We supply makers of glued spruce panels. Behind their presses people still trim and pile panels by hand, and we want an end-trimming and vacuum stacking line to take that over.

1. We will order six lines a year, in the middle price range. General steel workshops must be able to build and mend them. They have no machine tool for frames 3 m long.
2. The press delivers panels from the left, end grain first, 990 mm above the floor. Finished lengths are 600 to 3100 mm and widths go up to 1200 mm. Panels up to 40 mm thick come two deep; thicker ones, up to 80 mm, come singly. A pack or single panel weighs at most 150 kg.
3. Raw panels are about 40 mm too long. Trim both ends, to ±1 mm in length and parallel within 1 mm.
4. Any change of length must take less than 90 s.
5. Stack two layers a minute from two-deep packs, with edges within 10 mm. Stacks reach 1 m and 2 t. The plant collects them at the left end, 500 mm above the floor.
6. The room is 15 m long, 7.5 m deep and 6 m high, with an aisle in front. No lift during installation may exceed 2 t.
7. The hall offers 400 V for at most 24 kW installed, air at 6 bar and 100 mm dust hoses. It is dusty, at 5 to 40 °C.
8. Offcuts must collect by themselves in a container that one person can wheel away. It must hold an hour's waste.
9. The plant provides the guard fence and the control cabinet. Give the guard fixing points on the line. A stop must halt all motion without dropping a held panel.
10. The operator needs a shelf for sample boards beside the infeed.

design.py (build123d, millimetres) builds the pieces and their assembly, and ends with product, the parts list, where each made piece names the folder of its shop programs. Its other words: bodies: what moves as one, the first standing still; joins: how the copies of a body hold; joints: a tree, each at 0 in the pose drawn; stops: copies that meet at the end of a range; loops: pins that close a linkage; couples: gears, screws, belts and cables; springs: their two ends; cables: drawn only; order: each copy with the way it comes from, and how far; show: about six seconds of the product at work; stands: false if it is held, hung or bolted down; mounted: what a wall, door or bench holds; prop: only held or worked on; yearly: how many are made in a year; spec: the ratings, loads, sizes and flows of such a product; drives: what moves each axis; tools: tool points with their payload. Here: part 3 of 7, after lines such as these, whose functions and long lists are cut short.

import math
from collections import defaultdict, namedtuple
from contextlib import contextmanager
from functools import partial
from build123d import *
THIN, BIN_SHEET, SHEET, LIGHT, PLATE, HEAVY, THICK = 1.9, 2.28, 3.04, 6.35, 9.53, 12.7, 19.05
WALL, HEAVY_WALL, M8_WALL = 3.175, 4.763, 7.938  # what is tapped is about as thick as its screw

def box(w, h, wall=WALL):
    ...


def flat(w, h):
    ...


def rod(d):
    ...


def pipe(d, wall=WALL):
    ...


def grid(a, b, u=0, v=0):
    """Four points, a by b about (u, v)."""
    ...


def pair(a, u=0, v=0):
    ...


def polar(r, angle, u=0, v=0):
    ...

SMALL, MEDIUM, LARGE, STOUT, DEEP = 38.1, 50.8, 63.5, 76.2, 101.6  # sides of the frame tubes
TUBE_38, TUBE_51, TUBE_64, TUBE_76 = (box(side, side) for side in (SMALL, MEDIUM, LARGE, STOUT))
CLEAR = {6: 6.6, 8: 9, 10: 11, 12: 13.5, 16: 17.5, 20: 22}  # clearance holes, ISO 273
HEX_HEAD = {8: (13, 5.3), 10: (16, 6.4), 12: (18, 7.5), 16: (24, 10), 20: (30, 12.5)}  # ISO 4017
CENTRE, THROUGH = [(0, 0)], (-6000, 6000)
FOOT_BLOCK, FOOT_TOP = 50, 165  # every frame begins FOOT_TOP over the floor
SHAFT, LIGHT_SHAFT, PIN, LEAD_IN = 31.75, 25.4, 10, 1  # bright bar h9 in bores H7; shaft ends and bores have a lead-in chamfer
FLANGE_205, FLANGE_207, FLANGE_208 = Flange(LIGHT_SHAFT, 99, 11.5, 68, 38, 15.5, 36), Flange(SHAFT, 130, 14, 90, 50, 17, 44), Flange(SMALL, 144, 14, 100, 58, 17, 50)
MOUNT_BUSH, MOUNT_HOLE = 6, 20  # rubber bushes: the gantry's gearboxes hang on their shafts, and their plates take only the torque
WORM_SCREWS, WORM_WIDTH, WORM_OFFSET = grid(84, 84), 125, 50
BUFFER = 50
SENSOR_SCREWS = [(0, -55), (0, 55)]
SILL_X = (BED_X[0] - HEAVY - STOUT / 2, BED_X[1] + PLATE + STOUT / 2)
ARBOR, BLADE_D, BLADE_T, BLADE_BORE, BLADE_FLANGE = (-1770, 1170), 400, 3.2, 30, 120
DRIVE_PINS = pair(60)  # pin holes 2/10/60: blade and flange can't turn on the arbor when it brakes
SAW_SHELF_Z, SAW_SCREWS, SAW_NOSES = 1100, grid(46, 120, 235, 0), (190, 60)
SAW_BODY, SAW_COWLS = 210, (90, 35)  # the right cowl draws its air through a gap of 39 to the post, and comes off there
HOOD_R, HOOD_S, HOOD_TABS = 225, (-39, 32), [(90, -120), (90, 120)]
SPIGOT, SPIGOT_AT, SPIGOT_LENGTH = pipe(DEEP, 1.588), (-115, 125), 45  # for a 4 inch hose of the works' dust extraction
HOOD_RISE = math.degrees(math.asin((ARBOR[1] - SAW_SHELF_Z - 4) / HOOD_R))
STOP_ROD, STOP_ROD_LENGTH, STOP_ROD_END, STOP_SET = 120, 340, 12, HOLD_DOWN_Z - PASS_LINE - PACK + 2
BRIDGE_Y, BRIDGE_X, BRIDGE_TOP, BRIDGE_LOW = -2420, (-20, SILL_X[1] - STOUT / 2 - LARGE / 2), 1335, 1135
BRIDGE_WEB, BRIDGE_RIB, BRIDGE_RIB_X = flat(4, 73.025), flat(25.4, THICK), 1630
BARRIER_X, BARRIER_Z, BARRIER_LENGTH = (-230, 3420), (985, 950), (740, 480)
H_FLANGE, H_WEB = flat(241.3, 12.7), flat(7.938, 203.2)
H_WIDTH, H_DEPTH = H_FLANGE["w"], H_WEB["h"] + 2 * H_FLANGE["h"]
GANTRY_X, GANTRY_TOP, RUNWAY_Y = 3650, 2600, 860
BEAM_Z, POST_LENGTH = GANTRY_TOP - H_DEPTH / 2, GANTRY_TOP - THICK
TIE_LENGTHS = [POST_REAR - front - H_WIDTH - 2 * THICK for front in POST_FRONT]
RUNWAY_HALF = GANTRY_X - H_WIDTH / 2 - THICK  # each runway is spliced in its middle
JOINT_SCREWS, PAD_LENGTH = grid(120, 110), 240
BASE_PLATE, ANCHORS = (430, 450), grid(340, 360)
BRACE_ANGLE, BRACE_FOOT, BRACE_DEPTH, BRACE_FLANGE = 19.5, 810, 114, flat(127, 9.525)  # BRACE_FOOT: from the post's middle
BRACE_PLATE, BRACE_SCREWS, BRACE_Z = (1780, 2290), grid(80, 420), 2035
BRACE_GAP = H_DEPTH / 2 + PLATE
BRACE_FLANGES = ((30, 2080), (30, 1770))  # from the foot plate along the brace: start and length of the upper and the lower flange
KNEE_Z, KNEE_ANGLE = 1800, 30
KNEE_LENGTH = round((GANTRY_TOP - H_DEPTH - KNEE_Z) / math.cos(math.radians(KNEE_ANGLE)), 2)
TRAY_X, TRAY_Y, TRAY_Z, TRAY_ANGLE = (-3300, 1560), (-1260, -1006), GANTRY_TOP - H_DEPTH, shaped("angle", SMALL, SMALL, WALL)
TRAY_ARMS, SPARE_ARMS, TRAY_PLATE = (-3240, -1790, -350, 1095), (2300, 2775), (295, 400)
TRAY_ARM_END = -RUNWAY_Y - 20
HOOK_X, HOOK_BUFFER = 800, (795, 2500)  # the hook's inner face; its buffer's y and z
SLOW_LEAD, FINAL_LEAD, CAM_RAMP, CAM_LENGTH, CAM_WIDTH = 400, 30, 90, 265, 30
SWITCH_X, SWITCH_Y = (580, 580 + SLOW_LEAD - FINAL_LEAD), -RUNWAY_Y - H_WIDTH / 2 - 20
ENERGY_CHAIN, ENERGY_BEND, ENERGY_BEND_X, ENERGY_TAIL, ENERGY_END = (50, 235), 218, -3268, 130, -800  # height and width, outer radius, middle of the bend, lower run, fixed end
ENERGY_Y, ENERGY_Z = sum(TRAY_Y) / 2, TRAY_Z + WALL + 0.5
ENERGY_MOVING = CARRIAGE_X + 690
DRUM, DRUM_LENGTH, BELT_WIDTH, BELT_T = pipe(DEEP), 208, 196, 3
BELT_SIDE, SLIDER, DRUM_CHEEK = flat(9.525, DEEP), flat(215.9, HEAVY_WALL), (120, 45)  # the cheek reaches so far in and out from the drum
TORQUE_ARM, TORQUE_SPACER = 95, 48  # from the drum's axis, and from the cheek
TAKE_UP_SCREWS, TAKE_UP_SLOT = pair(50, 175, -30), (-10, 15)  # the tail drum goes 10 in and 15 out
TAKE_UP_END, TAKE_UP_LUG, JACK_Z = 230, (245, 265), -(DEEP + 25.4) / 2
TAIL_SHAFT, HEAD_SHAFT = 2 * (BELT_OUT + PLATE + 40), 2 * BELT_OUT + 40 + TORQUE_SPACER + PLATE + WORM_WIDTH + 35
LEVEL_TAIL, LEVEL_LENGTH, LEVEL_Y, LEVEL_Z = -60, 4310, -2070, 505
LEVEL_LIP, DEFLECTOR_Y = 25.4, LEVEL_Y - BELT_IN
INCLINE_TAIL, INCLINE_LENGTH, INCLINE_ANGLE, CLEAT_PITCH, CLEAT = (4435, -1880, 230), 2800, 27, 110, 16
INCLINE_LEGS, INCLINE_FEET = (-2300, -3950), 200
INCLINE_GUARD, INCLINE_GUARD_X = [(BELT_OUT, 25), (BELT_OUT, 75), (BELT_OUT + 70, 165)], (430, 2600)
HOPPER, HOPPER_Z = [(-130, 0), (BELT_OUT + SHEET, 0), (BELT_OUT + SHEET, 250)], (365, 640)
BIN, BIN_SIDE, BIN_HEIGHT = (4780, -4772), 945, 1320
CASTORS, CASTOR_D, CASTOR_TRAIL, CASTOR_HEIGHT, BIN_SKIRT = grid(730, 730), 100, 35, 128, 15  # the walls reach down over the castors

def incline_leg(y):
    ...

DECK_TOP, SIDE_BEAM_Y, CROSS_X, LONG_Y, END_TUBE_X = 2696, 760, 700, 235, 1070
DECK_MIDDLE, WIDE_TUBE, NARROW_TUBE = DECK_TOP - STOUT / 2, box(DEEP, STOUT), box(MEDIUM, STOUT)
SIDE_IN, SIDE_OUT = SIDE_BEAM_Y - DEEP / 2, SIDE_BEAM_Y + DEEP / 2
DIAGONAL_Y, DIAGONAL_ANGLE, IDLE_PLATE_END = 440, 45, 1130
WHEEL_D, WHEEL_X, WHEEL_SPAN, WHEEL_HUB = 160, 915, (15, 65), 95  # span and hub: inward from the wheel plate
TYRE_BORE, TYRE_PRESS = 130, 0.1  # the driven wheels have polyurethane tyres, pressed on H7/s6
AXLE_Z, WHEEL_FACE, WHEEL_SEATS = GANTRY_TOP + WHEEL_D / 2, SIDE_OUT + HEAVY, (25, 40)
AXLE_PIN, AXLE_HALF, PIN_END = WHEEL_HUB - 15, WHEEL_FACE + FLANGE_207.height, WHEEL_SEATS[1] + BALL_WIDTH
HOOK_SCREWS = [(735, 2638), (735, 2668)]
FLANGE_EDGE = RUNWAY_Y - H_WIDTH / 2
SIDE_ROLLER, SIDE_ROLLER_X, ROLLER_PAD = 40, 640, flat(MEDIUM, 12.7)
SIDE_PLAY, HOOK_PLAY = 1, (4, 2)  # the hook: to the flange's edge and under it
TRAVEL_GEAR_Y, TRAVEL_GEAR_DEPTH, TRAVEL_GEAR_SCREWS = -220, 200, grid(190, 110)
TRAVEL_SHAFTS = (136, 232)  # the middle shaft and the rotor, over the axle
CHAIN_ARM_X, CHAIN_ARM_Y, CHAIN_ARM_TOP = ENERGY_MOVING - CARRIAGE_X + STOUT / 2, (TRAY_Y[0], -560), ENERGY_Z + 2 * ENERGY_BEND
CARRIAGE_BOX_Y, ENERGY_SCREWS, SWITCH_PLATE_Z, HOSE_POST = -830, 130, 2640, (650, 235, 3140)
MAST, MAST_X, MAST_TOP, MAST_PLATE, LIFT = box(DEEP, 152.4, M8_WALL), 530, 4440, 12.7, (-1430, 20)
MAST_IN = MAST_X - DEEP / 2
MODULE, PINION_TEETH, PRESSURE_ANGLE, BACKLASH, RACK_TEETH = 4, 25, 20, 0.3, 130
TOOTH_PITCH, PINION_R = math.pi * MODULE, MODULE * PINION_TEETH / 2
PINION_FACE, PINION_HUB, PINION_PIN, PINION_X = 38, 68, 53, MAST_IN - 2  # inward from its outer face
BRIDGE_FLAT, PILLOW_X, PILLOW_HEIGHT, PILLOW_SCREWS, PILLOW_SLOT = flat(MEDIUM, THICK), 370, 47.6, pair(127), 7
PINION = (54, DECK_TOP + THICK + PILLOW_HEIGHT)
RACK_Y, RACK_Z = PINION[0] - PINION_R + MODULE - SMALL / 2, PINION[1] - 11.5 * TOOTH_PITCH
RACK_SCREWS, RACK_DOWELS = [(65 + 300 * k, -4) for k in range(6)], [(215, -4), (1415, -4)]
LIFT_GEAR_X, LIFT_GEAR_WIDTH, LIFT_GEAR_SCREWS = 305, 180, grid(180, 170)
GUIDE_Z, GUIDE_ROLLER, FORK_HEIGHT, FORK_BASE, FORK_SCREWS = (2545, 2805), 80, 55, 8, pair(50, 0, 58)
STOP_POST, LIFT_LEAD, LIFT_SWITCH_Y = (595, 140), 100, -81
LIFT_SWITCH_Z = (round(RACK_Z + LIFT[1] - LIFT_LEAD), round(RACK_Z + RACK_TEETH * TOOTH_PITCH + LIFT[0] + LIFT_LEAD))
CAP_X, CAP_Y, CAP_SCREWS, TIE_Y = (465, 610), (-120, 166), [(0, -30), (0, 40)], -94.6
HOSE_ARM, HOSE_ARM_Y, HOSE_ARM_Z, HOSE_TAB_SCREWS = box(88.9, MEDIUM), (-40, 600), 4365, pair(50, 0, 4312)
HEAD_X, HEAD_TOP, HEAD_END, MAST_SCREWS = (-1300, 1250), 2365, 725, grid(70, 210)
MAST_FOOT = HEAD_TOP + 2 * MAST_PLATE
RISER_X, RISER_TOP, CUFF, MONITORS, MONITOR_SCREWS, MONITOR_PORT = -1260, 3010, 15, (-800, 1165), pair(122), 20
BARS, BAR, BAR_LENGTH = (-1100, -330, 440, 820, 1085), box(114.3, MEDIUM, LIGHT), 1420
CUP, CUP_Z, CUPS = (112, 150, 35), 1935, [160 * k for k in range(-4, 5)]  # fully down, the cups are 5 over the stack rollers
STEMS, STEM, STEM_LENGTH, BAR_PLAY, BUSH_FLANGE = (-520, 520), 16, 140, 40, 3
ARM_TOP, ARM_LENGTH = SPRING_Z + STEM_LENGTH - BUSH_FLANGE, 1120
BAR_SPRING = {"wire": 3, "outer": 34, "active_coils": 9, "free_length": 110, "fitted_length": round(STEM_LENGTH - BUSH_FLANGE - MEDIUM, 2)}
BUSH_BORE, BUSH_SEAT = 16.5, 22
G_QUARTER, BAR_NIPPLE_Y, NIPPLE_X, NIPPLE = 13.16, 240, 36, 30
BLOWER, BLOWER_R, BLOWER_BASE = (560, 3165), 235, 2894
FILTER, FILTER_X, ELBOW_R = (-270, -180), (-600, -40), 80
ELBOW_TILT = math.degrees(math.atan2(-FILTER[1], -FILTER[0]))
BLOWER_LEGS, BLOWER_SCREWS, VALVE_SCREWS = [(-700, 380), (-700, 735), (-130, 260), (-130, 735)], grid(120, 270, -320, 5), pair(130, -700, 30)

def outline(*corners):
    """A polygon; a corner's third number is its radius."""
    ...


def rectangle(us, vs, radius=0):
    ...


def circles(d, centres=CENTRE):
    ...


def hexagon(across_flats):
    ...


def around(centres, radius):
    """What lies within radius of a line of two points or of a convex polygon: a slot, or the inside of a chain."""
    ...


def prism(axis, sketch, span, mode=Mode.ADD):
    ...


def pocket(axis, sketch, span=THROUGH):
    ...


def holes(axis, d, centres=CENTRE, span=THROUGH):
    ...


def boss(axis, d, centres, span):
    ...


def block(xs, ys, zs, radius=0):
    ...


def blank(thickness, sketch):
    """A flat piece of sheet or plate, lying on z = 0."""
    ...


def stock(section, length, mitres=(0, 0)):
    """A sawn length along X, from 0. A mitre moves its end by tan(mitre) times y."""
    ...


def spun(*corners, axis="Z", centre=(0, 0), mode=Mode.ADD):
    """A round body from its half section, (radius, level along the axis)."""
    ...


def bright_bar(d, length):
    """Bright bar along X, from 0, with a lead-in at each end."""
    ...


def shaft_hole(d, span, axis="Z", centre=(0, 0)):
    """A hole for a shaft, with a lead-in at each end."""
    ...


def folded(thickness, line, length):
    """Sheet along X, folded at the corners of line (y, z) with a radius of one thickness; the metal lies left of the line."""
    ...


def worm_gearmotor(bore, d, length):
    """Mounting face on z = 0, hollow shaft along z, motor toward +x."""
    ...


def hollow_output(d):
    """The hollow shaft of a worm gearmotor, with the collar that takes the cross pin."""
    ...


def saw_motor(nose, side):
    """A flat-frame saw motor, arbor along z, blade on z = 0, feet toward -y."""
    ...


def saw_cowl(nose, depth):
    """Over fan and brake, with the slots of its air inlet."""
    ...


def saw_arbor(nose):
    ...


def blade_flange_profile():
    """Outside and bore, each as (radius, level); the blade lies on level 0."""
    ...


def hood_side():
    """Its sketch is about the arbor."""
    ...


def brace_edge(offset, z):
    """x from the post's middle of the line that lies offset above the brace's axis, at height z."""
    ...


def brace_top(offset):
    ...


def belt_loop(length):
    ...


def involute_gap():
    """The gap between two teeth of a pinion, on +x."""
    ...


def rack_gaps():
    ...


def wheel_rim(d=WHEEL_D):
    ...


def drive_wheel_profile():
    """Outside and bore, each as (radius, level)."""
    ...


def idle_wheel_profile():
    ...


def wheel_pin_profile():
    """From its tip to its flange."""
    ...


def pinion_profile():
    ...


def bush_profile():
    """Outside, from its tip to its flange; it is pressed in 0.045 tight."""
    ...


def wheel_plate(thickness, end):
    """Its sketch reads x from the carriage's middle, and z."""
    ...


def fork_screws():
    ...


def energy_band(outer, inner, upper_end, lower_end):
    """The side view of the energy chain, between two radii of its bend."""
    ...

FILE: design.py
def make_stop_rod():
    with BuildPart() as part:
        boss("Z", 8, CENTRE, (0, STOP_ROD_LENGTH))  # threaded
    return part.part


def make_stop_nut():
    with BuildPart() as part:
        blank(6, hexagon(HEX_HEAD[8][0]))
        boss("Z", 12, CENTRE, (6, 9.5))
        holes("Z", 8)
    return part.part


def make_left_saw_motor():
    with BuildPart() as part:
        saw_motor(SAW_NOSES[0], -1)
        holes("Y", 10, [(v, s) for s, v in SAW_SCREWS], (SAW_SHELF_Z - ARBOR[1], -48))  # tapped
    return part.part


def make_left_saw_arbor():
    with BuildPart() as part:
        saw_arbor(SAW_NOSES[0])
        holes("Z", 16, CENTRE, (-10, 30))  # tapped
    return part.part


def make_left_saw_cowl():
    with BuildPart() as part:
        saw_cowl(SAW_NOSES[0], SAW_COWLS[0])
    return part.part


def make_right_saw_motor():
    with BuildPart() as part:
        saw_motor(SAW_NOSES[1], 1)
        holes("Y", 10, [(v, s) for s, v in SAW_SCREWS], (SAW_SHELF_Z - ARBOR[1], -48))  # tapped
    return part.part


def make_right_saw_arbor():
    with BuildPart() as part:
        saw_arbor(SAW_NOSES[1])
        holes("Z", 16, CENTRE, (-10, 30))  # tapped
    return part.part


def make_right_saw_cowl():
    with BuildPart() as part:
        saw_cowl(SAW_NOSES[1], SAW_COWLS[1])
    return part.part


def make_saw_blade():
    with BuildPart() as part:
        corners = [polar(r, 10 * k + a) for k in range(36) for r, a in ((BLADE_D / 2 - 14, 0), (BLADE_D / 2, 0.5), (BLADE_D / 2 - 3, 5))]
        prism("Z", outline(*corners), (-BLADE_T / 2, BLADE_T / 2))
        holes("Z", BLADE_BORE)
        holes("Z", 10, DRIVE_PINS)
    return part.part


def make_blade_flange():
    """Relieved, so that it presses on the blade with its rim."""
    with BuildPart() as part:
        spun(*sum(blade_flange_profile(), []))
        holes("Z", 10.5, DRIVE_PINS)
    return part.part


def make_hood_inner_side():
    with BuildPart() as part:
        hood_side()
    return part.part


def make_hood_outer_side():
    with BuildPart() as part:
        hood_side()
        pocket("Z", around([(0, 0), (0, -200)], 52))
        holes("Z", SPIGOT["d"] - 2 * SPIGOT["wall"], [SPIGOT_AT])
    return part.part


def make_hood_band():
    with BuildPart() as part:
        prism("X", circles(2 * HOOD_R), (0, HOOD_S[1] - HOOD_S[0]))
        holes("X", 2 * (HOOD_R - THIN))
        pocket("X", outline((0, 0), polar(400, 180 + HOOD_RISE), (0, -500), polar(400, -HOOD_RISE)))
    return part.part


def make_hood_tab():
    with BuildPart() as part:
        blank(LIGHT, rectangle((HOOD_S[1] + SHEET, HOOD_TABS[0][0] + 16), (-20, 20)))
        holes("Z", CLEAR[8], [(HOOD_TABS[0][0], 0)])
    return part.part


def make_dust_spigot():
    with BuildPart() as part:
        stock(SPIGOT, SPIGOT_LENGTH)
    return part.part


# ---- Bridge ----
def make_bridge_leg():
    with BuildPart() as part:
        stock(TUBE_64, BRIDGE_TOP - FOOT_TOP)
    return part.part


def make_bridge_spur():
    with BuildPart() as part:
        stock(TUBE_51, BRIDGE_X[0] - LARGE / 2 - SILL_X[0] - STOUT / 2)
    return part.part


def make_bridge_beam():
    with BuildPart() as part:
        stock(TUBE_64, BRIDGE_X[1] - BRIDGE_X[0] - LARGE)
    return part.part


def make_bridge_web():
    with BuildPart() as part:
        stock(BRIDGE_WEB, BRIDGE_X[1] - BRIDGE_X[0] - LARGE)
    return part.part


def make_bridge_rib():
    with BuildPart() as part:
        stock(BRIDGE_RIB, BRIDGE_WEB["h"])
    return part.part


def make_bridge_boss():
    with BuildPart() as part:
        stock(rod(MEDIUM), THICK)
    return part.part


def make_barrier_stub():
    with BuildPart() as part:
        stock(TUBE_38, BRIDGE_X[0] - LARGE / 2 - BARRIER_X[0] - SMALL / 2)
    return part.part


def make_short_barrier_stub():
    with BuildPart() as part:
        stock(TUBE_38, BARRIER_X[1] - BRIDGE_X[1] - LARGE / 2 - SMALL / 2)
    return part.part


def make_barrier_arm():
    with BuildPart() as part:
        stock(TUBE_38, BARRIER_LENGTH[0])
    return part.part


def make_short_barrier_arm():
    with BuildPart() as part:
        stock(TUBE_38, BARRIER_LENGTH[1])
    return part.part


def make_barrier_pad():
    with BuildPart() as part:
        blank(PLATE, rectangle((-22, 22), (-70, 70), 5))
        holes("Z", 8, SENSOR_SCREWS)  # tapped
    return part.part


def make_photocell():
    with BuildPart() as part:
        block((-18, 18), (-40, 40), (0, 45), 4)
        block((-12, 12), (-66, 66), (0, 4))
        holes("Z", CLEAR[8], SENSOR_SCREWS)
    return part.part


# ---- Gantry ----
def make_base_plate():
    with BuildPart() as part:
        blank(THICK, rectangle(*[(-side / 2, side / 2) for side in BASE_PLATE], 10))
        holes("Z", CLEAR[20], ANCHORS)
    return part.part


def make_post_flange():
    with BuildPart() as part:
        stock(H_FLANGE, POST_LENGTH)
    return part.part


def make_drilled_post_flange():
    """On the inner side, where a brace can be bolted."""
    with BuildPart() as part:
        stock(H_FLANGE, POST_LENGTH)
        holes("Z", 12, [(BRACE_Z - THICK + v, u) for u, v in BRACE_SCREWS])  # tapped
    return part.part


def make_post_web():
    with BuildPart() as part:
        stock(H_WEB, POST_LENGTH)
    return part.part


def make_joint_pad():
    """Closes an H-section between its flanges and takes the bolts of a joint."""
    with BuildPart() as part:
        stock(flat(H_WEB["h"], THICK), PAD_LENGTH)
        holes("Z", 20, [(PAD_LENGTH / 2 + u, v) for u, v in JOINT_SCREWS])  # tapped
    return part.part


def make_post_pad():
    with BuildPart() as part:
        stock(flat(H_WEB["h"], THICK), H_DEPTH)
        holes("Z", 20, [(H_DEPTH / 2 + v, u) for u, v in JOINT_SCREWS])  # tapped
    return part.part


def make_knee_pad():
    with BuildPart() as part:
        stock(flat(H_WEB["h"], PLATE), 210)
    return part.part


def make_end_plate():
    with BuildPart() as part:
        stock(flat(H_DEPTH, THICK), H_WIDTH)
        holes("Z", CLEAR[20], [(H_WIDTH / 2 + u, v) for u, v in JOINT_SCREWS])
    return part.part


def make_left_tie_flange():
    with BuildPart() as part:
        stock(H_FLANGE, TIE_LENGTHS[0])
    return part.part


def make_left_tie_web():
    with BuildPart() as part:
        stock(H_WEB, TIE_LENGTHS[0])
    return part.part


def make_right_tie_flange():
    with BuildPart() as part:
        stock(H_FLANGE, TIE_LENGTHS[1])
    return part.part


def make_right_tie_web():
    with BuildPart() as part:
        stock(H_WEB, TIE_LENGTHS[1])
    return part.part


def make_runway_flange():
    with BuildPart() as part:
        stock(H_FLANGE, RUNWAY_HALF)
    return part.part


def make_runway_web():
    with BuildPart() as part:
        stock(H_WEB, RUNWAY_HALF)
    return part.part


def make_travel_stop():
    # A rib in the runway that the carriage's buffer meets
    with BuildPart() as part:
        stock(flat(DEEP, 12.7), H_WEB["h"])
    return part.part


def make_limit_cam():
    with BuildPart() as part:
        blank(LIGHT, outline((0, 0), (0, -8), (CAM_RAMP - 20, -8), (CAM_RAMP, -CAM_WIDTH), (CAM_LENGTH, -CAM_WIDTH), (CAM_LENGTH, 0)))
    return part.part


def make_knee():
    with BuildPart() as part:
        stock(TUBE_76, KNEE_LENGTH, (90 - KNEE_ANGLE, -KNEE_ANGLE))
    return part.part


def make_brace_web():
    """Its sketch lies along the brace."""
    with BuildPart() as part:
        half = BRACE_DEPTH / 2
        corners = [(brace_edge(-half, PLATE), PLATE), (brace_edge(half, PLATE), PLATE), (BRACE_GAP, brace_top(half)), (BRACE_GAP, brace_top(-half))]
        blank(LIGHT, Rot(0, 0, -90 - BRACE_ANGLE) * outline(*[(x - BRACE_FOOT, z - PLATE) for x, z in corners]))
    return part.part


def make_upper_brace_flange():
    with BuildPart() as part:
        stock(BRACE_FLANGE, BRACE_FLANGES[0][1])
    return part.part


def make_lower_brace_flange():
    with BuildPart() as part:
        stock(BRACE_FLANGE, BRACE_FLANGES[1][1])
    return part.part


def make_brace_foot():
    with BuildPart() as part:
        blank(PLATE, rectangle((-142, 142), (-125, 125), 10))
        holes("Z", CLEAR[16], grid(220, 190))
    return part.part


def make_brace_plate():
    with BuildPart() as part:
        blank(PLATE, rectangle((-70, 70), (BRACE_PLATE[0] - BRACE_Z, BRACE_PLATE[1] - BRACE_Z), 10))
        holes("Z", CLEAR[12], BRACE_SCREWS)
    return part.part


def make_tray_arm():
    with BuildPart() as part:
        stock(flat(SMALL, 9.525), TRAY_ARM_END - TRAY_Y[0] + 30)
    return part.part


def make_spare_arm():
    with BuildPart() as part:
        stock(flat(SMALL, 9.525), 200)
    return part.part


def make_tray_rail():
    with BuildPart() as part:
        stock(TRAY_ANGLE, TRAY_X[1] - TRAY_X[0])
    return part.part


def make_tray_plate():
    """The cables come onto the tray over it."""
    with BuildPart() as part:
        folded(SHEET, [(0, 35), (0, 0), (TRAY_PLATE[0], 0), (TRAY_PLATE[0], 35)], TRAY_PLATE[1])
        pocket("Y", rectangle((TRAY_PLATE[1] - 130, TRAY_PLATE[1] + 1), (-1, 40)), (-1, 2 * SHEET + 4))
        pocket("Y", rectangle((TRAY_PLATE[1] - 130, TRAY_PLATE[1] + 1), (-1, 40)), (TRAY_PLATE[0] + 1, TRAY_PLATE[0] - 2 * SHEET - 4))
    return part.part


def make_box_rail():
    # Stands off a wall, and takes a terminal box or a stop button
    with BuildPart() as part:
        stock(flat(SMALL, THICK), H_WEB["h"] - 2)
        holes("Z", 8, pair(176, H_WEB["h"] / 2 - 1) + pair(94, H_WEB["h"] / 2 - 1))  # tapped
    return part.part


# ---- Waste belts and bin ----
def make_level_side_bar():
    with BuildPart() as part:
        stock(BELT_SIDE, LEVEL_LENGTH - 2 * DRUM_CHEEK[0])
        holes("Y", 10, [(x - DRUM_CHEEK[0], z) for x, z in TAKE_UP_SCREWS])  # tapped
    return part.part


def make_level_slider():
    with BuildPart() as part:
        stock(SLIDER, LEVEL_LENGTH - 2 * DRUM_CHEEK[0])
    return part.part


def make_level_guard():
    with BuildPart() as part:
        stock(flat(3, STOUT), LEVEL_LENGTH - 2 * DRUM_CHEEK[0])
    return part.part


def make_level_lip():
    with BuildPart() as part:
        stock(flat(3, LEVEL_LIP), LEVEL_LENGTH - 2 * DRUM_CHEEK[0])
    return part.part


def make_level_leg():
    with BuildPart() as part:
        stock(TUBE_51, LEVEL_Z + 20 - FOOT_TOP)
    return part.part


def make_level_belt():
    with BuildPart() as part:
        belt_loop(LEVEL_LENGTH)
    return part.part

def make_incline_side_bar():
    with BuildPart() as part:
        stock(BELT_SIDE, INCLINE_LENGTH - 2 * DRUM_CHEEK[0])
        holes("Y", 10, [(x - DRUM_CHEEK[0], z) for x, z in TAKE_UP_SCREWS])  # tapped
    return part.part


def make_incline_slider():
    with BuildPart() as part:
        stock(SLIDER, INCLINE_LENGTH - 2 * DRUM_CHEEK[0])
    return part.part


def make_incline_guard():
    with BuildPart() as part:
        folded(THIN, INCLINE_GUARD[::-1], INCLINE_GUARD_X[1] - INCLINE_GUARD_X[0])
    return part.part


def make_hopper():
    with BuildPart() as part:
        folded(SHEET, HOPPER, HOPPER_Z[1] - HOPPER_Z[0])
    return part.part


def make_short_incline_leg():
    with BuildPart() as part:
        stock(TUBE_51, incline_leg(INCLINE_LEGS[0]))
    return part.part


def make_long_incline_leg():
    with BuildPart() as part:
        stock(TUBE_51, incline_leg(INCLINE_LEGS[1]))
    return part.part


def make_incline_foot_bar():
    with BuildPart() as part:
        stock(TUBE_51, 2 * INCLINE_FEET + MEDIUM)
    return part.part


def make_incline_belt():
    with BuildPart() as part:
        belt_loop(INCLINE_LENGTH)
        top = DEEP / 2 + BELT_T
        for x in range(60, INCLINE_LENGTH, CLEAT_PITCH):
            for way in (1, -1):
                block((x, x + 8), (-BELT_WIDTH / 2 + 4, BELT_WIDTH / 2 - 4), (way * (top - 1), way * (top + CLEAT)))
    return part.part


def make_drum_cheek():
    """Its slot takes the head drum's shaft."""
    with BuildPart() as part:
        inward, outward = DRUM_CHEEK
        blank(PLATE, outline((-inward, -DEEP / 2), (-40, -68, 20), (outward, -68, 15), (outward, 68, 15), (-40, 68, 20), (-inward, DEEP / 2)))
        pocket("Z", around([(0, 0), (60, 0)], 15))
        holes("Z", 10, [(0, -FLANGE_205.bolts / 2), (0, FLANGE_205.bolts / 2)])  # tapped
    return part.part


def make_take_up_cheek():
    """Carries the tail drum. A jack bolt pushes it out until the belt is taut and runs true; two bolts then clamp it."""
    with BuildPart() as part:
        outward = DRUM_CHEEK[1]
        blank(PLATE, outline((-TAKE_UP_END, -72), (outward, -72, 15), (outward, 68, 15), (-40, 68, 20), (-120, -10, 20), (-TAKE_UP_END, -10, 8)))
        pocket("Z", around([(0, 0), (60, 0)], 15))
        for x, z in TAKE_UP_SCREWS:
            pocket("Z", around([(-x - way, z) for way in TAKE_UP_SLOT], CLEAR[10] / 2))
        holes("Z", 10, [(0, -FLANGE_205.bolts / 2), (0, FLANGE_205.bolts / 2)])  # tapped
    return part.part


def make_take_up_lug():
    with BuildPart() as part:
        length = TAKE_UP_LUG[1] - TAKE_UP_LUG[0]
        stock(flat(25.4, 25.4), length)
        holes("X", 10, CENTRE, (0, length))  # tapped
    return part.part


def make_drum_tube():
    with BuildPart() as part:
        stock(DRUM, DRUM_LENGTH)
    return part.part


def make_drum_disc():
    with BuildPart() as part:
        blank(PLATE, circles(DEEP - 2 * WALL - 0.4))
        holes("Z", LIGHT_SHAFT + 0.3)
        holes("Z", 10, [(30, 0)])  # vent
    return part.part


def make_tail_shaft():
    with BuildPart() as part:
        bright_bar(LIGHT_SHAFT, TAIL_SHAFT)
    return part.part


def make_head_shaft():
    with BuildPart() as part:
        bright_bar(LIGHT_SHAFT, HEAD_SHAFT)
        holes("Y", PIN, [(HEAD_SHAFT - 18, 0)])  # reamed
    return part.part


def make_torque_spacer():
    with BuildPart() as part:
        stock(flat(SHAFT, SHAFT), TORQUE_SPACER)
        holes("X", 10, CENTRE, (TORQUE_SPACER, 0))  # tapped
    return part.part


def make_torque_arm():
    with BuildPart() as part:
        blank(PLATE, outline((-TORQUE_ARM - 18, -20, 10), (-55, -58, 15), (58, -58, 15), (58, 58, 15), (-55, 58, 15), (-TORQUE_ARM - 18, 20, 10)))
        holes("Z", SHAFT)
        holes("Z", CLEAR[8], WORM_SCREWS)
        holes("Z", CLEAR[10], [(-TORQUE_ARM, 0)])
    return part.part


def make_belt_gearmotor():
    with BuildPart() as part:
        worm_gearmotor(LIGHT_SHAFT, 120, 280)
        holes("Z", 8, WORM_SCREWS, (0, 20))  # tapped
    return part.part


def make_belt_gearmotor_shaft():
    with BuildPart() as part:
        hollow_output(LIGHT_SHAFT)
    return part.part


def make_bin_wall():
    with BuildPart() as part:
        blank(BIN_SHEET, rectangle((BIN_SKIRT, BIN_HEIGHT), (0, BIN_SIDE - BIN_SHEET)))
    return part.part


def make_bin_floor():
    with BuildPart() as part:
        half = BIN_SIDE / 2 - BIN_SHEET
        blank(BIN_SHEET, rectangle((-half, half), (-half, half)))
    return part.part


def make_castor_pad():
    with BuildPart() as part:
        stock(flat(STOUT, THICK), STOUT)
        holes("Z", 12, [(STOUT / 2, 0)])  # tapped
    return part.part


def make_castor_fork():
    # Its swivel and its brake are left out
    with BuildPart() as part:
        boss("Z", 70, CENTRE, (CASTOR_HEIGHT - 16, CASTOR_HEIGHT))
        for side in (-1, 1):
            prism("X", outline((-25, CASTOR_HEIGHT - 16), (CASTOR_TRAIL - 15, 35, 10), (CASTOR_TRAIL + 18, 35, 10), (25, CASTOR_HEIGHT - 16)), (side * 18, side * 21))
        boss("X", 12, [(CASTOR_TRAIL, CASTOR_D / 2)], (-18, 18))
        boss("Z", 12, CENTRE, (CASTOR_HEIGHT, CASTOR_HEIGHT + 18))  # threaded
    return part.part


def make_castor_wheel():
    with BuildPart() as part:
        spun((6.1, -16), (CASTOR_D / 2, -16, 4), (CASTOR_D / 2, 16, 4), (6.1, 16), axis="X", centre=(CASTOR_TRAIL, CASTOR_D / 2))
    return part.part


# ---- Carriage frame ----
def make_carriage_side_beam():
    with BuildPart() as part:
        stock(WIDE_TUBE, 2 * (HOOK_X - PLATE))
    return part.part


def make_side_beam_cap():
    with BuildPart() as part:
        blank(PLATE, rectangle((SIDE_IN, SIDE_OUT), (DECK_TOP - STOUT, DECK_TOP), 6))
        holes("Z", 10, HOOK_SCREWS)  # tapped
    return part.part


def make_carriage_cross_tube():
    with BuildPart() as part:
        stock(NARROW_TUBE, 2 * SIDE_IN)
    return part.part


def make_carriage_long_tube():
    with BuildPart() as part:
        stock(WIDE_TUBE, 2 * CROSS_X - MEDIUM)
    return part.part


def make_carriage_centre_tube():
    with BuildPart() as part:
        stock(NARROW_TUBE, SIDE_IN - LONG_Y - DEEP / 2)
    return part.part


def make_carriage_end_tube():
    with BuildPart() as part:
        stock(NARROW_TUBE, 2 * SIDE_OUT)
    return part.part


def make_carriage_diagonal():
    with BuildPart() as part:
        stock(TUBE_38, (SIDE_OUT - DIAGONAL_Y) / math.cos(math.radians(DIAGONAL_ANGLE)), (DIAGONAL_ANGLE - 90, DIAGONAL_ANGLE))
    return part.part


def make_drive_wheel_plate():
    with BuildPart() as part:
        wheel_plate(HEAVY, END_TUBE_X + MEDIUM / 2)
        holes("Z", SHAFT + 6, [(WHEEL_X, AXLE_Z)])
        holes("Z", 12, pair(FLANGE_207.bolts, WHEEL_X, AXLE_Z))  # tapped
    return part.part


def make_idle_wheel_plate():
    with BuildPart() as part:
        wheel_plate(PLATE, IDLE_PLATE_END)
        holes("Z", CLEAR[16], [(WHEEL_X, AXLE_Z)])
    return part.part


def make_wheel_pin():
    with BuildPart() as part:
        spun((0, PIN_END), *wheel_pin_profile(), (0, 0))
        holes("Z", 16)  # tapped
    return part.part


def make_side_roller_pad():
    with BuildPart() as part:
        stock(ROLLER_PAD, 70)
        holes("Z", 12, [(35, 0)])  # tapped
    return part.part


def make_hook():
    # Reaches under the runway's flange and carries a buffer
    with BuildPart() as part:
        y, z = HOOK_BUFFER
        edge, under, over = FLANGE_EDGE - HOOK_PLAY[0], GANTRY_TOP - H_FLANGE["h"] - HOOK_PLAY[1], GANTRY_TOP + 15
        blank(THICK, outline((665, z - 30, 20), (y + 30, z - 30, 10), (y + 30, under, 5), (edge, under, 3), (edge, over, 3), (800, over, 5), (800, DECK_TOP - 8, 5), (665, DECK_TOP - 8, 10)))
        holes("Z", CLEAR[10], HOOK_SCREWS)
        holes("Z", 33, [HOOK_BUFFER])  # tapped
    return part.part


def make_travel_motor_plate():
    with BuildPart() as part:
        blank(PLATE, rectangle((CROSS_X + MEDIUM / 2 - WHEEL_X, END_TUBE_X - MEDIUM / 2 - WHEEL_X), (-90, 90)))
        holes("Z", SHAFT + 6)
        holes("Z", MOUNT_HOLE, TRAVEL_GEAR_SCREWS)
    return part.part


def make_rubber_bush():
    with BuildPart() as part:
        spun((5.25, -PLATE / 2 + 0.1), (MOUNT_HOLE / 2 - 0.25, -PLATE / 2 + 0.1), (MOUNT_HOLE / 2 - 0.25, 0), (16, 0), (16, MOUNT_BUSH), (5.25, MOUNT_BUSH))
    return part.part


def make_hose_post():
    """Faces the hose arm of the masts."""
    with BuildPart() as part:
        stock(TUBE_38, HOSE_POST[2] - DECK_TOP)
    return part.part


def make_hose_post_cap():
    with BuildPart() as part:
        blank(PLATE, rectangle((-25, 55), (-25, 75), 8))
    return part.part


def make_chain_post():
    with BuildPart() as part:
        stock(TUBE_51, CHAIN_ARM_TOP - MEDIUM - DECK_TOP)
    return part.part


def make_chain_arm():
    with BuildPart() as part:
        stock(box(STOUT, MEDIUM, M8_WALL), CHAIN_ARM_Y[1] - CHAIN_ARM_Y[0])
        holes("Z", 8, pair(176, CARRIAGE_BOX_Y - CHAIN_ARM_Y[0]) + pair(ENERGY_SCREWS, ENERGY_Y - CHAIN_ARM_Y[0]), (MEDIUM / 2, MEDIUM / 2 - M8_WALL))  # tapped
    return part.part


def make_switch_hanger():
    with BuildPart() as part:
        stock(flat(25.4, 9.525), CHAIN_ARM_TOP - MEDIUM - SWITCH_PLATE_Z - 9.525 / 2)
    return part.part


def make_switch_plate():
    with BuildPart() as part:
        stock(flat(SMALL, 9.525), SWITCH_X[1] - SWITCH_X[0] + 40)
        holes("Z", 18, [(x - SWITCH_X[0] + 20, 0) for x in SWITCH_X], (9.525 / 2, -9.525 / 2))  # tapped
    return part.part


def make_energy_chain():
    # Upper run and bend as one band that goes with the carriage; the links that unroll along the tray are left out
    with BuildPart() as part:
        (height, width), outer = ENERGY_CHAIN, ENERGY_BEND
        upper, lower = ENERGY_MOVING - ENERGY_BEND_X, ENERGY_TAIL
        prism("Y", energy_band(outer, outer - height, upper, lower), (-width / 2, width / 2))
        pocket("Y", energy_band(outer - 4, outer - height + 4, upper - 10, lower + 1), (10 - width / 2, width / 2 - 10))
        pocket("Y", rectangle((upper - 190, upper - 10), (outer - height + 4, outer - 4)), (0, width))  # the cables leave here
        block((upper - 40, upper + STOUT), (-width / 2, width / 2), (outer, outer + 4))
        holes("Z", CLEAR[8], [(upper + STOUT / 2, side * ENERGY_SCREWS / 2) for side in (-1, 1)])
    return part.part


# ---- Travel drive ----
def make_drive_wheel():
    with BuildPart() as part:
        spun(*sum(drive_wheel_profile(), []))
        holes("X", PIN, [(0, AXLE_PIN)])  # reamed
    return part.part


def make_drive_tyre():
    with BuildPart() as part:
        near, far = WHEEL_SPAN
        spun((TYRE_BORE / 2, near), *wheel_rim(), (TYRE_BORE / 2, far))
    return part.part


def make_idle_wheel():
    with BuildPart() as part:
        spun(*sum(idle_wheel_profile(), []))
    return part.part


def make_axle():
    with BuildPart() as part:
        bright_bar(SHAFT, 2 * AXLE_HALF)
        holes("Y", PIN, [(AXLE_HALF + TRAVEL_GEAR_Y - TRAVEL_GEAR_DEPTH - 17, 0)])  # reamed
        holes("Z", PIN, pair(2 * (SIDE_OUT - AXLE_PIN), AXLE_HALF))  # reamed
    return part.part


def make_side_roller():
    with BuildPart() as part:
        blank(20, circles(SIDE_ROLLER))
        holes("Z", 22.2)
    return part.part


def make_side_roller_stud():
    with BuildPart() as part:
        spun((0, 22), (14, 22), (14, 20.2), (11, 20.2), (11, -0.2), (14, -0.2), (14, -3), (0, -3))
        pocket("Z", hexagon(8), (16, 22))
        boss("Z", 12, CENTRE, (-3, -15))  # threaded
    return part.part


def make_travel_gearmotor():
    """Mounting face on z = 0, motor toward -z, y up."""
    with BuildPart() as part:
        middle, rotor = TRAVEL_SHAFTS
        prism("Z", outline((-125, -122, 50), (125, -122, 50), (125, 200, 60), (70, 335, 40), (-70, 335, 40), (-125, 200, 60)), (0, TRAVEL_GEAR_DEPTH))
        spun((0, 0), (100, 0), (100, -40), (88, -50), (88, -330), (98, -340), (98, -520, 35), (0, -520), centre=(0, rotor))
        block((-60, 60), (rotor, rotor + 135), (-290, -150), 12)
        pocket("Z", around([(0, 0), (0, middle)], 110), (24, TRAVEL_GEAR_DEPTH - 24))
        holes("Z", SHAFT + 14.4)
        holes("Z", 30.4, [(0, middle)], (8, TRAVEL_GEAR_DEPTH))
        spun((0, 70), (21, 70), (21, 10), (15.2, 10), (15.2, -60), (45.4, -60), (45.4, -300), (15.2, -300), (15.2, -350), (80, -350), (80, -450), (0, -450), centre=(0, rotor), mode=Mode.SUBTRACT)
        holes("Z", 10, TRAVEL_GEAR_SCREWS, (0, 20))  # tapped
    return part.part


def make_travel_rotor():
    # With its pinion and its brake disc
    with BuildPart() as part:
        spun((0, 62), (19, 62), (19, 30), (15, 30), (15, -100), (45, -100), (45, -240), (15, -240), (15, -365), (65, -365), (65, -375), (15, -375), (15, -440), (0, -440), centre=(0, TRAVEL_SHAFTS[1]))
    return part.part


def make_travel_brake():
    # Spring-applied, 10 Nm
    with BuildPart() as part:
        spun((68, -350), (76, -350), (76, -425), (20, -425), (20, -375.3), (68, -375.3), centre=(0, TRAVEL_SHAFTS[1]))
    return part.part


def make_travel_middle_shaft():
    # Teeth are left out
    with BuildPart() as part:
        spun((0, 8.2), (15, 8.2), (15, 30), (76, 30), (76, 58), (15, 58), (15, 100), (28.5, 100), (28.5, 145), (15, 145), (15, TRAVEL_GEAR_DEPTH - 0.2), (0, TRAVEL_GEAR_DEPTH - 0.2), centre=(0, TRAVEL_SHAFTS[0]))
    return part.part


def make_travel_output():
    with BuildPart() as part:
        boss("Z", SHAFT + 14, CENTRE, (1, TRAVEL_GEAR_DEPTH + 2))
        boss("Z", 213, CENTRE, (104, 140))
        boss("Z", 60, CENTRE, (TRAVEL_GEAR_DEPTH + 2, TRAVEL_GEAR_DEPTH + 30))
        shaft_hole(SHAFT, (1, TRAVEL_GEAR_DEPTH + 30))
        holes("X", PIN, [(0, TRAVEL_GEAR_DEPTH + 17)])
    return part.part


def make_travel_encoder():
    with BuildPart() as part:
        middle = TRAVEL_SHAFTS[0]
        prism("Z", rectangle((-45, 75), (middle - 45, middle + 75), 12), (TRAVEL_GEAR_DEPTH, TRAVEL_GEAR_DEPTH + 70))
        boss("Z", 62, [(15, middle + 15)], (TRAVEL_GEAR_DEPTH + 70, TRAVEL_GEAR_DEPTH + 100))
        prism("Z", rectangle((-5, 35), (middle + 75, middle + 180), 6), (TRAVEL_GEAR_DEPTH, TRAVEL_GEAR_DEPTH + 25))
    return part.part


# ---- Mast guides and lift drive ----
def make_guide_cheek():
    with BuildPart() as part:
        blank(PLATE, rectangle((MAST_IN + 10, CROSS_X - MEDIUM / 2 - 5), (GUIDE_Z[0] + PLATE, GUIDE_Z[1])))
    return part.part


def make_guide_plate():
    with BuildPart() as part:
        inner, half = MAST_IN - 1, -LIFT_SWITCH_Y
        blank(PLATE, outline((inner, -215, 20), (715, -215, 70), (715, 215, 70), (inner, 215, 20), (inner, half), (MAST_X + 56, half, 8), (MAST_X + 56, -half, 8), (inner, -half)))
        holes("Z", 8, fork_screws())  # tapped
    return part.part


def make_guide_fork():
    with BuildPart() as part:
        block((-45, 45), (-28, 72), (0, FORK_BASE), 6)
        for side in (-1, 1):
            prism("X", outline((-28, FORK_BASE), (40, FORK_BASE), (20, FORK_HEIGHT + 20, 18), (-28, FORK_HEIGHT + 20, 18)), (side * 40, side * 45))
        boss("X", 20, [(0, FORK_HEIGHT)], (-40, 40))
        for x, y in FORK_SCREWS:  # the slots set the roller against its mast
            pocket("Z", around([(x, y - 3), (x, y + 3)], CLEAR[8] / 2), (0, FORK_BASE))
    return part.part


def make_guide_roller():
    with BuildPart() as part:
        spun((10.1, -38), (GUIDE_ROLLER / 2, -38, 3), (GUIDE_ROLLER / 2, 38, 3), (10.1, 38), axis="X", centre=(0, FORK_HEIGHT))
    return part.part


def make_drop_stop_post():
    with BuildPart() as part:
        length = MAST_TOP + LIFT[0] - BUFFER - GUIDE_Z[1] - PLATE
        stock(flat(25.4, 25.4), length)
        holes("X", 10, CENTRE, (length, length - 22))  # tapped
    return part.part


def make_top_stop_post():
    with BuildPart() as part:
        length = GUIDE_Z[0] - MAST_FOOT - LIFT[1] - BUFFER
        stock(flat(25.4, 25.4), length)
        holes("X", 10, CENTRE, (length, length - 22))  # tapped
    return part.part


def make_lift_switch_bracket():
    with BuildPart() as part:
        stock(flat(SMALL, 9.525), LIFT_SWITCH_Z[1] - LIFT_SWITCH_Z[0] + 40)
        holes("Z", 18, [(z - LIFT_SWITCH_Z[0] + 20, 0) for z in LIFT_SWITCH_Z], (9.525 / 2, -9.525 / 2))  # tapped
    return part.part


def make_bearing_bridge():
    with BuildPart() as part:
        stock(BRIDGE_FLAT, 2 * LONG_Y + DEEP)
        holes("Z", 12, pair(127, LONG_Y + DEEP / 2 + PINION[0]))  # tapped
    return part.part


def make_lift_motor_plate():
    """Its sketch is about the pinion shaft, which is laid into the slot."""
    with BuildPart() as part:
        y, z = PINION
        half = LONG_Y - DEEP / 2
        blank(PLATE, outline((-half - y, -125), (half - y, -125), (half - y, DECK_TOP - z), (115, 110, 15), (-115, 110, 15), (-half - y, DECK_TOP - z)))
        pocket("Z", around([(8, 0), (8, 200)], 30))
        for u, v in LIFT_GEAR_SCREWS:  # the gearbox follows the pillow blocks when the backlash is set
            pocket("Z", around(pair(PILLOW_SLOT, u, v), MOUNT_HOLE / 2))
    return part.part


def make_pillow_block():
    """Its shaft lies along y."""
    with BuildPart() as part:
        block((-83, 83), (-24, 24), (0, 18), 10)
        prism("Y", outline((-46, 10), (46, 10), (46, PILLOW_HEIGHT + 46, 45), (-46, PILLOW_HEIGHT + 46, 45)), (-16, 16))
        holes("Y", FLANGE_207.ring + 0.4, [(0, PILLOW_HEIGHT)])
        for x, y in PILLOW_SCREWS:  # the slots set the backlash of rack and pinion
            pocket("Z", around(pair(PILLOW_SLOT, x, y), 7))
    return part.part


def make_pillow_insert():
    with BuildPart() as part:
        boss("Y", FLANGE_207.ring, [(0, PILLOW_HEIGHT)], (-21, 21))
        shaft_hole(SHAFT, (-21, 21), "Y", (0, PILLOW_HEIGHT))
    return part.part


def make_pinion_shaft():
    with BuildPart() as part:
        bright_bar(SHAFT, 2 * PINION_X)
        holes("Y", PIN, [(PINION_X + x, 0) for x in (PINION_PIN - PINION_X, LIFT_GEAR_X - LIFT_GEAR_WIDTH - 17, PINION_X - PINION_PIN)])  # reamed
    return part.part


def make_pinion():
    with BuildPart() as part:
        spun(*sum(pinion_profile(), []))
        gap = involute_gap()
        with BuildSketch() as gaps:
            for k in range(PINION_TEETH):
                add(gap, rotation=(k + 0.5) * 360 / PINION_TEETH)
        pocket("Z", gaps.sketch, (0, PINION_FACE))
        holes("X", PIN, [(0, PINION_PIN)])  # reamed
    return part.part


def make_lift_gearmotor():
    """Mounting face on x = 0, output along x, motor upright."""
    with BuildPart() as part:
        middle = (-LIFT_GEAR_WIDTH / 2, 0)
        prism("X", rectangle((-135, 115), (-118, 240), 25), (-LIFT_GEAR_WIDTH, 0))
        spun((0, 240), (85, 240), (85, 390), (112, 400), (112, 660), (115, 664), (115, 760), (0, 760), centre=middle)
        prism("Z", rectangle((middle[0] - 115, middle[0] + 115), (-115, 115), 70), (664, 880))
        block((middle[0] - 60, middle[0] + 60), (0, 165), (460, 610), 12)
        prism("Y", around([(20, 835), (66, 870)], 7), (-14, 14))  # brake release lever, shortened to clear the hose arm
        holes("X", 200, CENTRE, (24 - LIFT_GEAR_WIDTH, -24))
        holes("X", SHAFT + 14.4)
        spun((0, 50), (15.2, 50), (15.2, 410), (55.4, 410), (55.4, 650), (15.2, 650), (15.2, 690), (95, 690), (95, 820), (0, 820), centre=middle, mode=Mode.SUBTRACT)
        holes("X", 10, LIFT_GEAR_SCREWS, (0, -20))  # tapped
    return part.part


def make_lift_rotor():
    # With its pinion and its brake disc
    with BuildPart() as part:
        spun((0, 60), (15, 60), (15, 450), (55, 450), (55, 610), (15, 610), (15, 705), (78, 705), (78, 717), (15, 717), (15, 805), (0, 805), centre=(-LIFT_GEAR_WIDTH / 2, 0))
    return part.part


def make_lift_brake():
    # Spring-applied, 40 Nm
    with BuildPart() as part:
        spun((81, 690), (90, 690), (90, 780), (22, 780), (22, 717.3), (81, 717.3), centre=(-LIFT_GEAR_WIDTH / 2, 0))
    return part.part


def make_lift_output():
    # Teeth are left out
    with BuildPart() as part:
        boss("X", SHAFT + 14, CENTRE, (-1, -LIFT_GEAR_WIDTH - 2))
        boss("X", 190, CENTRE, (-LIFT_GEAR_WIDTH / 2 + 16, -44))
        boss("X", 60, CENTRE, (-LIFT_GEAR_WIDTH - 2, -LIFT_GEAR_WIDTH - 30))
        shaft_hole(SHAFT, (-1, -LIFT_GEAR_WIDTH - 30), "X")
        holes("Y", PIN, [(-LIFT_GEAR_WIDTH - 17, 0)])
    return part.part


def make_lift_encoder():
    with BuildPart() as part:
        centre = (-LIFT_GEAR_WIDTH / 2 + 15, 175)
        spun((0, -135), (60, -135), (60, -200), (80, -200), (80, -240, 6), (0, -240), axis="Y", centre=centre)
        holes("Y", 12, [polar(58, 45 * k, *centre) for k in range(8)], (-240, -232))
    return part.part


# ---- Masts ----
def make_mast():
    """The rack's side is toward +y."""
    with BuildPart() as part:
        stock(MAST, MAST_TOP - MAST_PLATE - MAST_FOOT)
        holes("Y", 8, [(RACK_Z + x - MAST_FOOT, RACK_Y + y) for x, y in RACK_SCREWS], (DEEP / 2, DEEP / 2 - M8_WALL))  # tapped
        holes("Y", PIN, [(RACK_Z + x - MAST_FOOT, RACK_Y + y) for x, y in RACK_DOWELS], (DEEP / 2, DEEP / 2 - M8_WALL))  # reamed
    return part.part


def make_right_mast():
    """The rack's side is toward -y."""
    with BuildPart() as part:
        stock(MAST, MAST_TOP - MAST_PLATE - MAST_FOOT)
        holes("Y", 8, [(RACK_Z + x - MAST_FOOT, RACK_Y + y) for x, y in RACK_SCREWS] + [(z - MAST_FOOT, y) for y, z in HOSE_TAB_SCREWS], (-DEEP / 2, M8_WALL - DEEP / 2))  # tapped
        holes("Y", PIN, [(RACK_Z + x - MAST_FOOT, RACK_Y + y) for x, y in RACK_DOWELS], (-DEEP / 2, M8_WALL - DEEP / 2))  # reamed
    return part.part


def make_mast_lid():
    with BuildPart() as part:
        blank(MAST_PLATE, rectangle((-DEEP / 2, DEEP / 2), (-MAST["h"] / 2, MAST["h"] / 2), MAST["r"]))
        holes("Z", 12, CAP_SCREWS)  # tapped
    return part.part


def make_mast_foot():
    with BuildPart() as part:
        blank(MAST_PLATE, rectangle((-85, 85), (-160, 160), 15))
        holes("Z", 12, MAST_SCREWS)  # tapped
    return part.part


def make_rack():
    with BuildPart() as part:
        stock(flat(SMALL, SMALL), RACK_TEETH * TOOTH_PITCH)
        pocket("Z", rack_gaps())
        holes("Z", CLEAR[8], RACK_SCREWS)
        holes("Z", PIN, RACK_DOWELS)  # reamed
    return part.part


def make_mast_cap():
    with BuildPart() as part:
        blank(MAST_PLATE, rectangle(CAP_X, CAP_Y, 8))
        holes("Z", CLEAR[12], [(MAST_X + x, y) for x, y in CAP_SCREWS])
    return part.part


def make_mast_tie():
    with BuildPart() as part:
        stock(TUBE_51, 2 * CAP_X[1])
    return part.part


def make_hose_arm():
    with BuildPart() as part:
        stock(HOSE_ARM, HOSE_ARM_Y[1] - HOSE_ARM_Y[0])
    return part.part


def make_hose_arm_cap():
    with BuildPart() as part:
        blank(SHEET, rectangle((-HOSE_ARM["w"] / 2, HOSE_ARM["w"] / 2), (-MEDIUM / 2, MEDIUM / 2), HOSE_ARM["r"]))
    return part.part


def make_hose_arm_tab():
    with BuildPart() as part:
        blank(LIGHT, rectangle((HOSE_ARM_Y[0], 55), (HOSE_TAB_SCREWS[0][1] - 18, HOSE_ARM_Z + MEDIUM / 2), 6))
        holes("Z", CLEAR[8], HOSE_TAB_SCREWS)
    return part.part


# ---- Suction head ----
def make_head_beam():
    """It is the vacuum manifold, too."""
    with BuildPart() as part:
        stock(box(STOUT, STOUT, LIGHT), HEAD_X[1] - HEAD_X[0])
        holes("Z", 6, [(x + u - HEAD_X[0], v) for x in MONITORS for u, v in MONITOR_SCREWS], (STOUT / 2, STOUT / 2 - LIGHT))  # tapped
        holes("Z", MONITOR_PORT, [(x - HEAD_X[0], 0) for x in MONITORS], (STOUT / 2, STOUT / 2 - LIGHT))
        holes("Z", 25, [(RISER_X - HEAD_X[0], 0)], (STOUT / 2, STOUT / 2 - LIGHT))
        holes("Y", G_QUARTER, [(x + NIPPLE_X - HEAD_X[0], 0) for x in BARS], (STOUT / 2, STOUT / 2 - LIGHT))  # tapped
    return part.part


def make_vacuum_monitor():
    """The head lifts only when both report 20 kPa, and goes on only while its laser sees the panel follow."""
    with BuildPart() as part:
        block((-50, 50), (-40, 150), (0, 85), 10)
        block((-72, 72), (-14, 14), (0, 4))
        holes("Z", CLEAR[6], MONITOR_SCREWS)
        holes("Z", MONITOR_PORT, CENTRE, (0, 30))
    return part.part


def make_hose_cuff():
    with BuildPart() as part:
        boss("Z", 40, CENTRE, (-35, CUFF))
        holes("Z", SHAFT, CENTRE, (-35, 0))
        holes("Z", 25)
    return part.part


def make_head_feeler():
    with BuildPart() as part:
        stock(rod(12.7), 100)
    return part.part


def make_head_beam_cap():
    with BuildPart() as part:
        blank(SHEET, rectangle((-STOUT / 2, STOUT / 2), (-STOUT / 2, STOUT / 2), 2 * LIGHT))
    return part.part


def make_head_end_tube():
    with BuildPart() as part:
        stock(box(25.4, MEDIUM), 2 * HEAD_END)
    return part.part


def make_head_pad():
    with BuildPart() as part:
        blank(MAST_PLATE, rectangle((-60, 60), (-130, 130), 15))
        holes("Z", CLEAR[12], MAST_SCREWS)
    return part.part


def make_riser():
    """Takes the vacuum hose."""
    with BuildPart() as part:
        stock(pipe(SHAFT), RISER_TOP - HEAD_TOP)
    return part.part


def make_hanger_post():
    with BuildPart() as part:
        stock(TUBE_51, HEAD_TOP - STOUT - ARM_TOP)
    return part.part


def make_hanger_arm():
    with BuildPart() as part:
        stock(TUBE_51, ARM_LENGTH)
        holes("Z", BUSH_SEAT, [(ARM_LENGTH / 2 + y, 0) for y in STEMS])  # reamed
    return part.part


def make_suction_bar():
    with BuildPart() as part:
        stock(BAR, BAR_LENGTH)
        holes("Z", G_QUARTER, [(BAR_LENGTH / 2 + y, 0) for y in CUPS], (-MEDIUM / 2, LIGHT - MEDIUM / 2))  # tapped
        holes("Z", G_QUARTER, [(BAR_LENGTH / 2 + BAR_NIPPLE_Y, -NIPPLE_X)], (MEDIUM / 2, MEDIUM / 2 - LIGHT))  # tapped
    return part.part


def make_bar_cap():
    with BuildPart() as part:
        blank(SHEET, rectangle((-BAR["w"] / 2, BAR["w"] / 2), (-MEDIUM / 2, MEDIUM / 2), BAR["r"]))
    return part.part


def make_suction_cup():
    with BuildPart() as part:
        block((-CUP[0] / 2, CUP[0] / 2), (-CUP[1] / 2, CUP[1] / 2), (0, CUP[2] - 8), 15)
        pocket("Z", rectangle((12 - CUP[0] / 2, CUP[0] / 2 - 12), (12 - CUP[1] / 2, CUP[1] / 2 - 12), 6), (0, 15))
        prism("Z", hexagon(22), (CUP[2] - 8, CUP[2]))
        boss("Z", G_QUARTER, CENTRE, (CUP[2], CUP[2] + 8))  # threaded
        holes("Z", 7)
    return part.part


def make_hose_nipple():
    with BuildPart() as part:
        prism("Z", hexagon(17), (0, 6))
        boss("Z", 13, CENTRE, (6, NIPPLE))
        boss("Z", G_QUARTER, CENTRE, (0, -8))  # threaded
        holes("Z", 9)
    return part.part


def make_spring_seat():
    """Takes the stem's whole thread, so that no hole opens into the bar."""
    with BuildPart() as part:
        stock(rod(88.9), THICK)
        holes("X", 12, CENTRE, (0, THICK))  # tapped
    return part.part


def make_bar_stem():
    with BuildPart() as part:
        boss("Z", STEM - 0.05, CENTRE, (0, STEM_LENGTH))
        boss("Z", 24, CENTRE, (STEM_LENGTH, STEM_LENGTH + 11))
        pocket("Z", hexagon(8), (STEM_LENGTH + 5, STEM_LENGTH + 11))
        boss("Z", 12, CENTRE, (0, -18))  # threaded
    return part.part


def make_stem_bush():
    """Its play takes up the scatter between the two stems of a bar."""
    with BuildPart() as part:
        spun((BUSH_BORE / 2, BAR_PLAY - STEM_LENGTH), *bush_profile(), (BUSH_BORE / 2, 0))
    return part.part


def make_bar_spring():
    with BuildPart() as part:
        blank(BAR_SPRING["fitted_length"], circles(BAR_SPRING["outer"]))
        holes("Z", BAR_SPRING["outer"] - 2 * BAR_SPRING["wire"])
    return part.part


# ---- Blower unit ----
def make_blower_leg():
    with BuildPart() as part:
        stock(TUBE_38, BLOWER_BASE - HEAVY - DECK_TOP)
    return part.part


def make_blower_plate():
    with BuildPart() as part:
        blank(HEAVY, outline((-790, 345, 15), (-260, 345, 40), (-160, 235, 10), (-105, 235, 10), (-105, 765, 15), (-790, 765, 15)))
        pocket("Z", rectangle((-590, -440), (420, 700), 30))
        holes("Z", 12, [(x, BLOWER[0] + y) for x, y in BLOWER_SCREWS + VALVE_SCREWS])  # tapped
    return part.part


def make_blower():
    with BuildPart() as part:
        base = BLOWER_BASE - BLOWER[1]
        spun((0, -560), (105, -560, 20), (105, -470), (96, -470), (96, -230), (140, -190), (BLOWER_R - 20, -170, 10), (BLOWER_R, -110), (BLOWER_R - 14, -100), (BLOWER_R - 14, -70), (BLOWER_R, -70), (BLOWER_R, 130, 45), (0, 130), axis="X")
        for k in range(12):
            prism("X", Rot(0, 0, 15 * k) * rectangle((-BLOWER_R - 6, BLOWER_R + 6), (-3, 3)), (-150, -80))
        block((-540, -420), (-55, 55), (0, 160), 10)
        block((-400, -240), (-150, 160), (base, base + 16), 12)
        block((-380, -260), (-60, 60), (base, -60), 12)
        spun((0, -560), (15.2, -560), (15.2, -430), (50.4, -430), (50.4, -260), (15.2, -260), (15.2, -50), (215, -50), (215, 90, 30), (0, 90), axis="X", mode=Mode.SUBTRACT)
        holes("Z", CLEAR[12], BLOWER_SCREWS, (base, base + 16))
    return part.part


def make_blower_impeller():
    # With the motor's rotor
    with BuildPart() as part:
        spun((0, -555), (15, -555), (15, -420), (50, -420), (50, -270), (15, -270), (15, -10), (130, -10), (130, 0), (0, 0), axis="X")
        for k in range(12):
            prism("X", Rot(0, 0, 15 * k) * rectangle((-200, 200), (-1.5, 1.5)), (-10, 40))
    return part.part


def make_blower_filter():
    with BuildPart() as part:
        left, right = FILTER_X
        spun((0, left), (40, left), (40, left + 40), (80, left + 40, 8), (80, right - 40, 8), (40, right - 40), (40, right), (0, right), axis="X", centre=FILTER)
    return part.part


def make_blower_elbow():
    """It starts along z and turns toward x."""
    with BuildPart() as part:
        with BuildSketch():
            Circle(38)
            Circle(33, mode=Mode.SUBTRACT)
        revolve(axis=Axis((ELBOW_R, 0, 0), (0, 1, 0)), revolution_arc=90)
        boss("X", 88, [(0, ELBOW_R)], (ELBOW_R - 8, math.hypot(*FILTER) - BLOWER_R))
        holes("X", 66, [(0, ELBOW_R)], (ELBOW_R - 8, 2 * ELBOW_R))
    return part.part


def make_blower_valve():
    with BuildPart() as part:
        base, x = BLOWER_BASE - BLOWER[1], FILTER_X[0] - ELBOW_R
        port = Rot(0, 0, ELBOW_TILT) * rectangle((-BLOWER_R, -130), (-60, 60))
        prism("X", port, (x - 70, x + 70))
        block((-820, -600), (-170, -20), (base, -70), 20)
        block((-785, -615), (-30, 55), (base, base + 16), 10)
        spun((0, -70), (45, -70), (45, -40), (72, -40, 8), (72, 175, 8), (0, 175), centre=(x, -90))  # silencer
        block((-970, -820), (-280, -130), (-400, -130), 8)
        block((-860, -800), (-200, -100), (-250, -130))
        holes("Z", CLEAR[12], VALVE_SCREWS, (base, base + 16))
    return part.part


def make_valve_coil():
    with BuildPart() as part:
        block((-18, 18), (-30, 0), (-38, 38), 4)
    return part.part


def make_valve_terminal():
    with BuildPart() as part:
        block((-75, 75), (-55, 55), (0, 70), 5)
        block((-100, 100), (-15, 15), (0, 4))
        holes("Z", CLEAR[8], pair(176))
    return part.part


# ---- Where each copy stands, what holds it, and when it goes in ----
RIGHT, LEFT, REAR, FRONT, UP, DOWN = (Vector(v) for v in ((1, 0, 0), (-1, 0, 0), (0, 1, 0), (0, -1, 0), (0, 0, 1), (0, 0, -1)))
PLACES, BODIES = defaultdict(list), {"frame": []}
JOINS, JOINTS, STOPS, COUPLES, LOOPS, DRIVES, SPRINGS, MOUNTED, CABLES, ORDER = ([] for _ in range(10))

NAMED = {}  # copies and places that a later module refers to
frames, carriers, benches = [Location()], ["frame"], [ORDER]


def place(origin, x=None, z=UP):
    """The piece's origin there, its X along x and its Z along z."""
    return Plane(origin, x_dir=x or (REAR if abs(z.X) > 0.9 else RIGHT), z_dir=z).location


def along_x(*origin):
    return place(origin)


def along_y(*origin):
    return place(origin, REAR)


def upright(*origin):
    return place(origin, UP, LEFT)
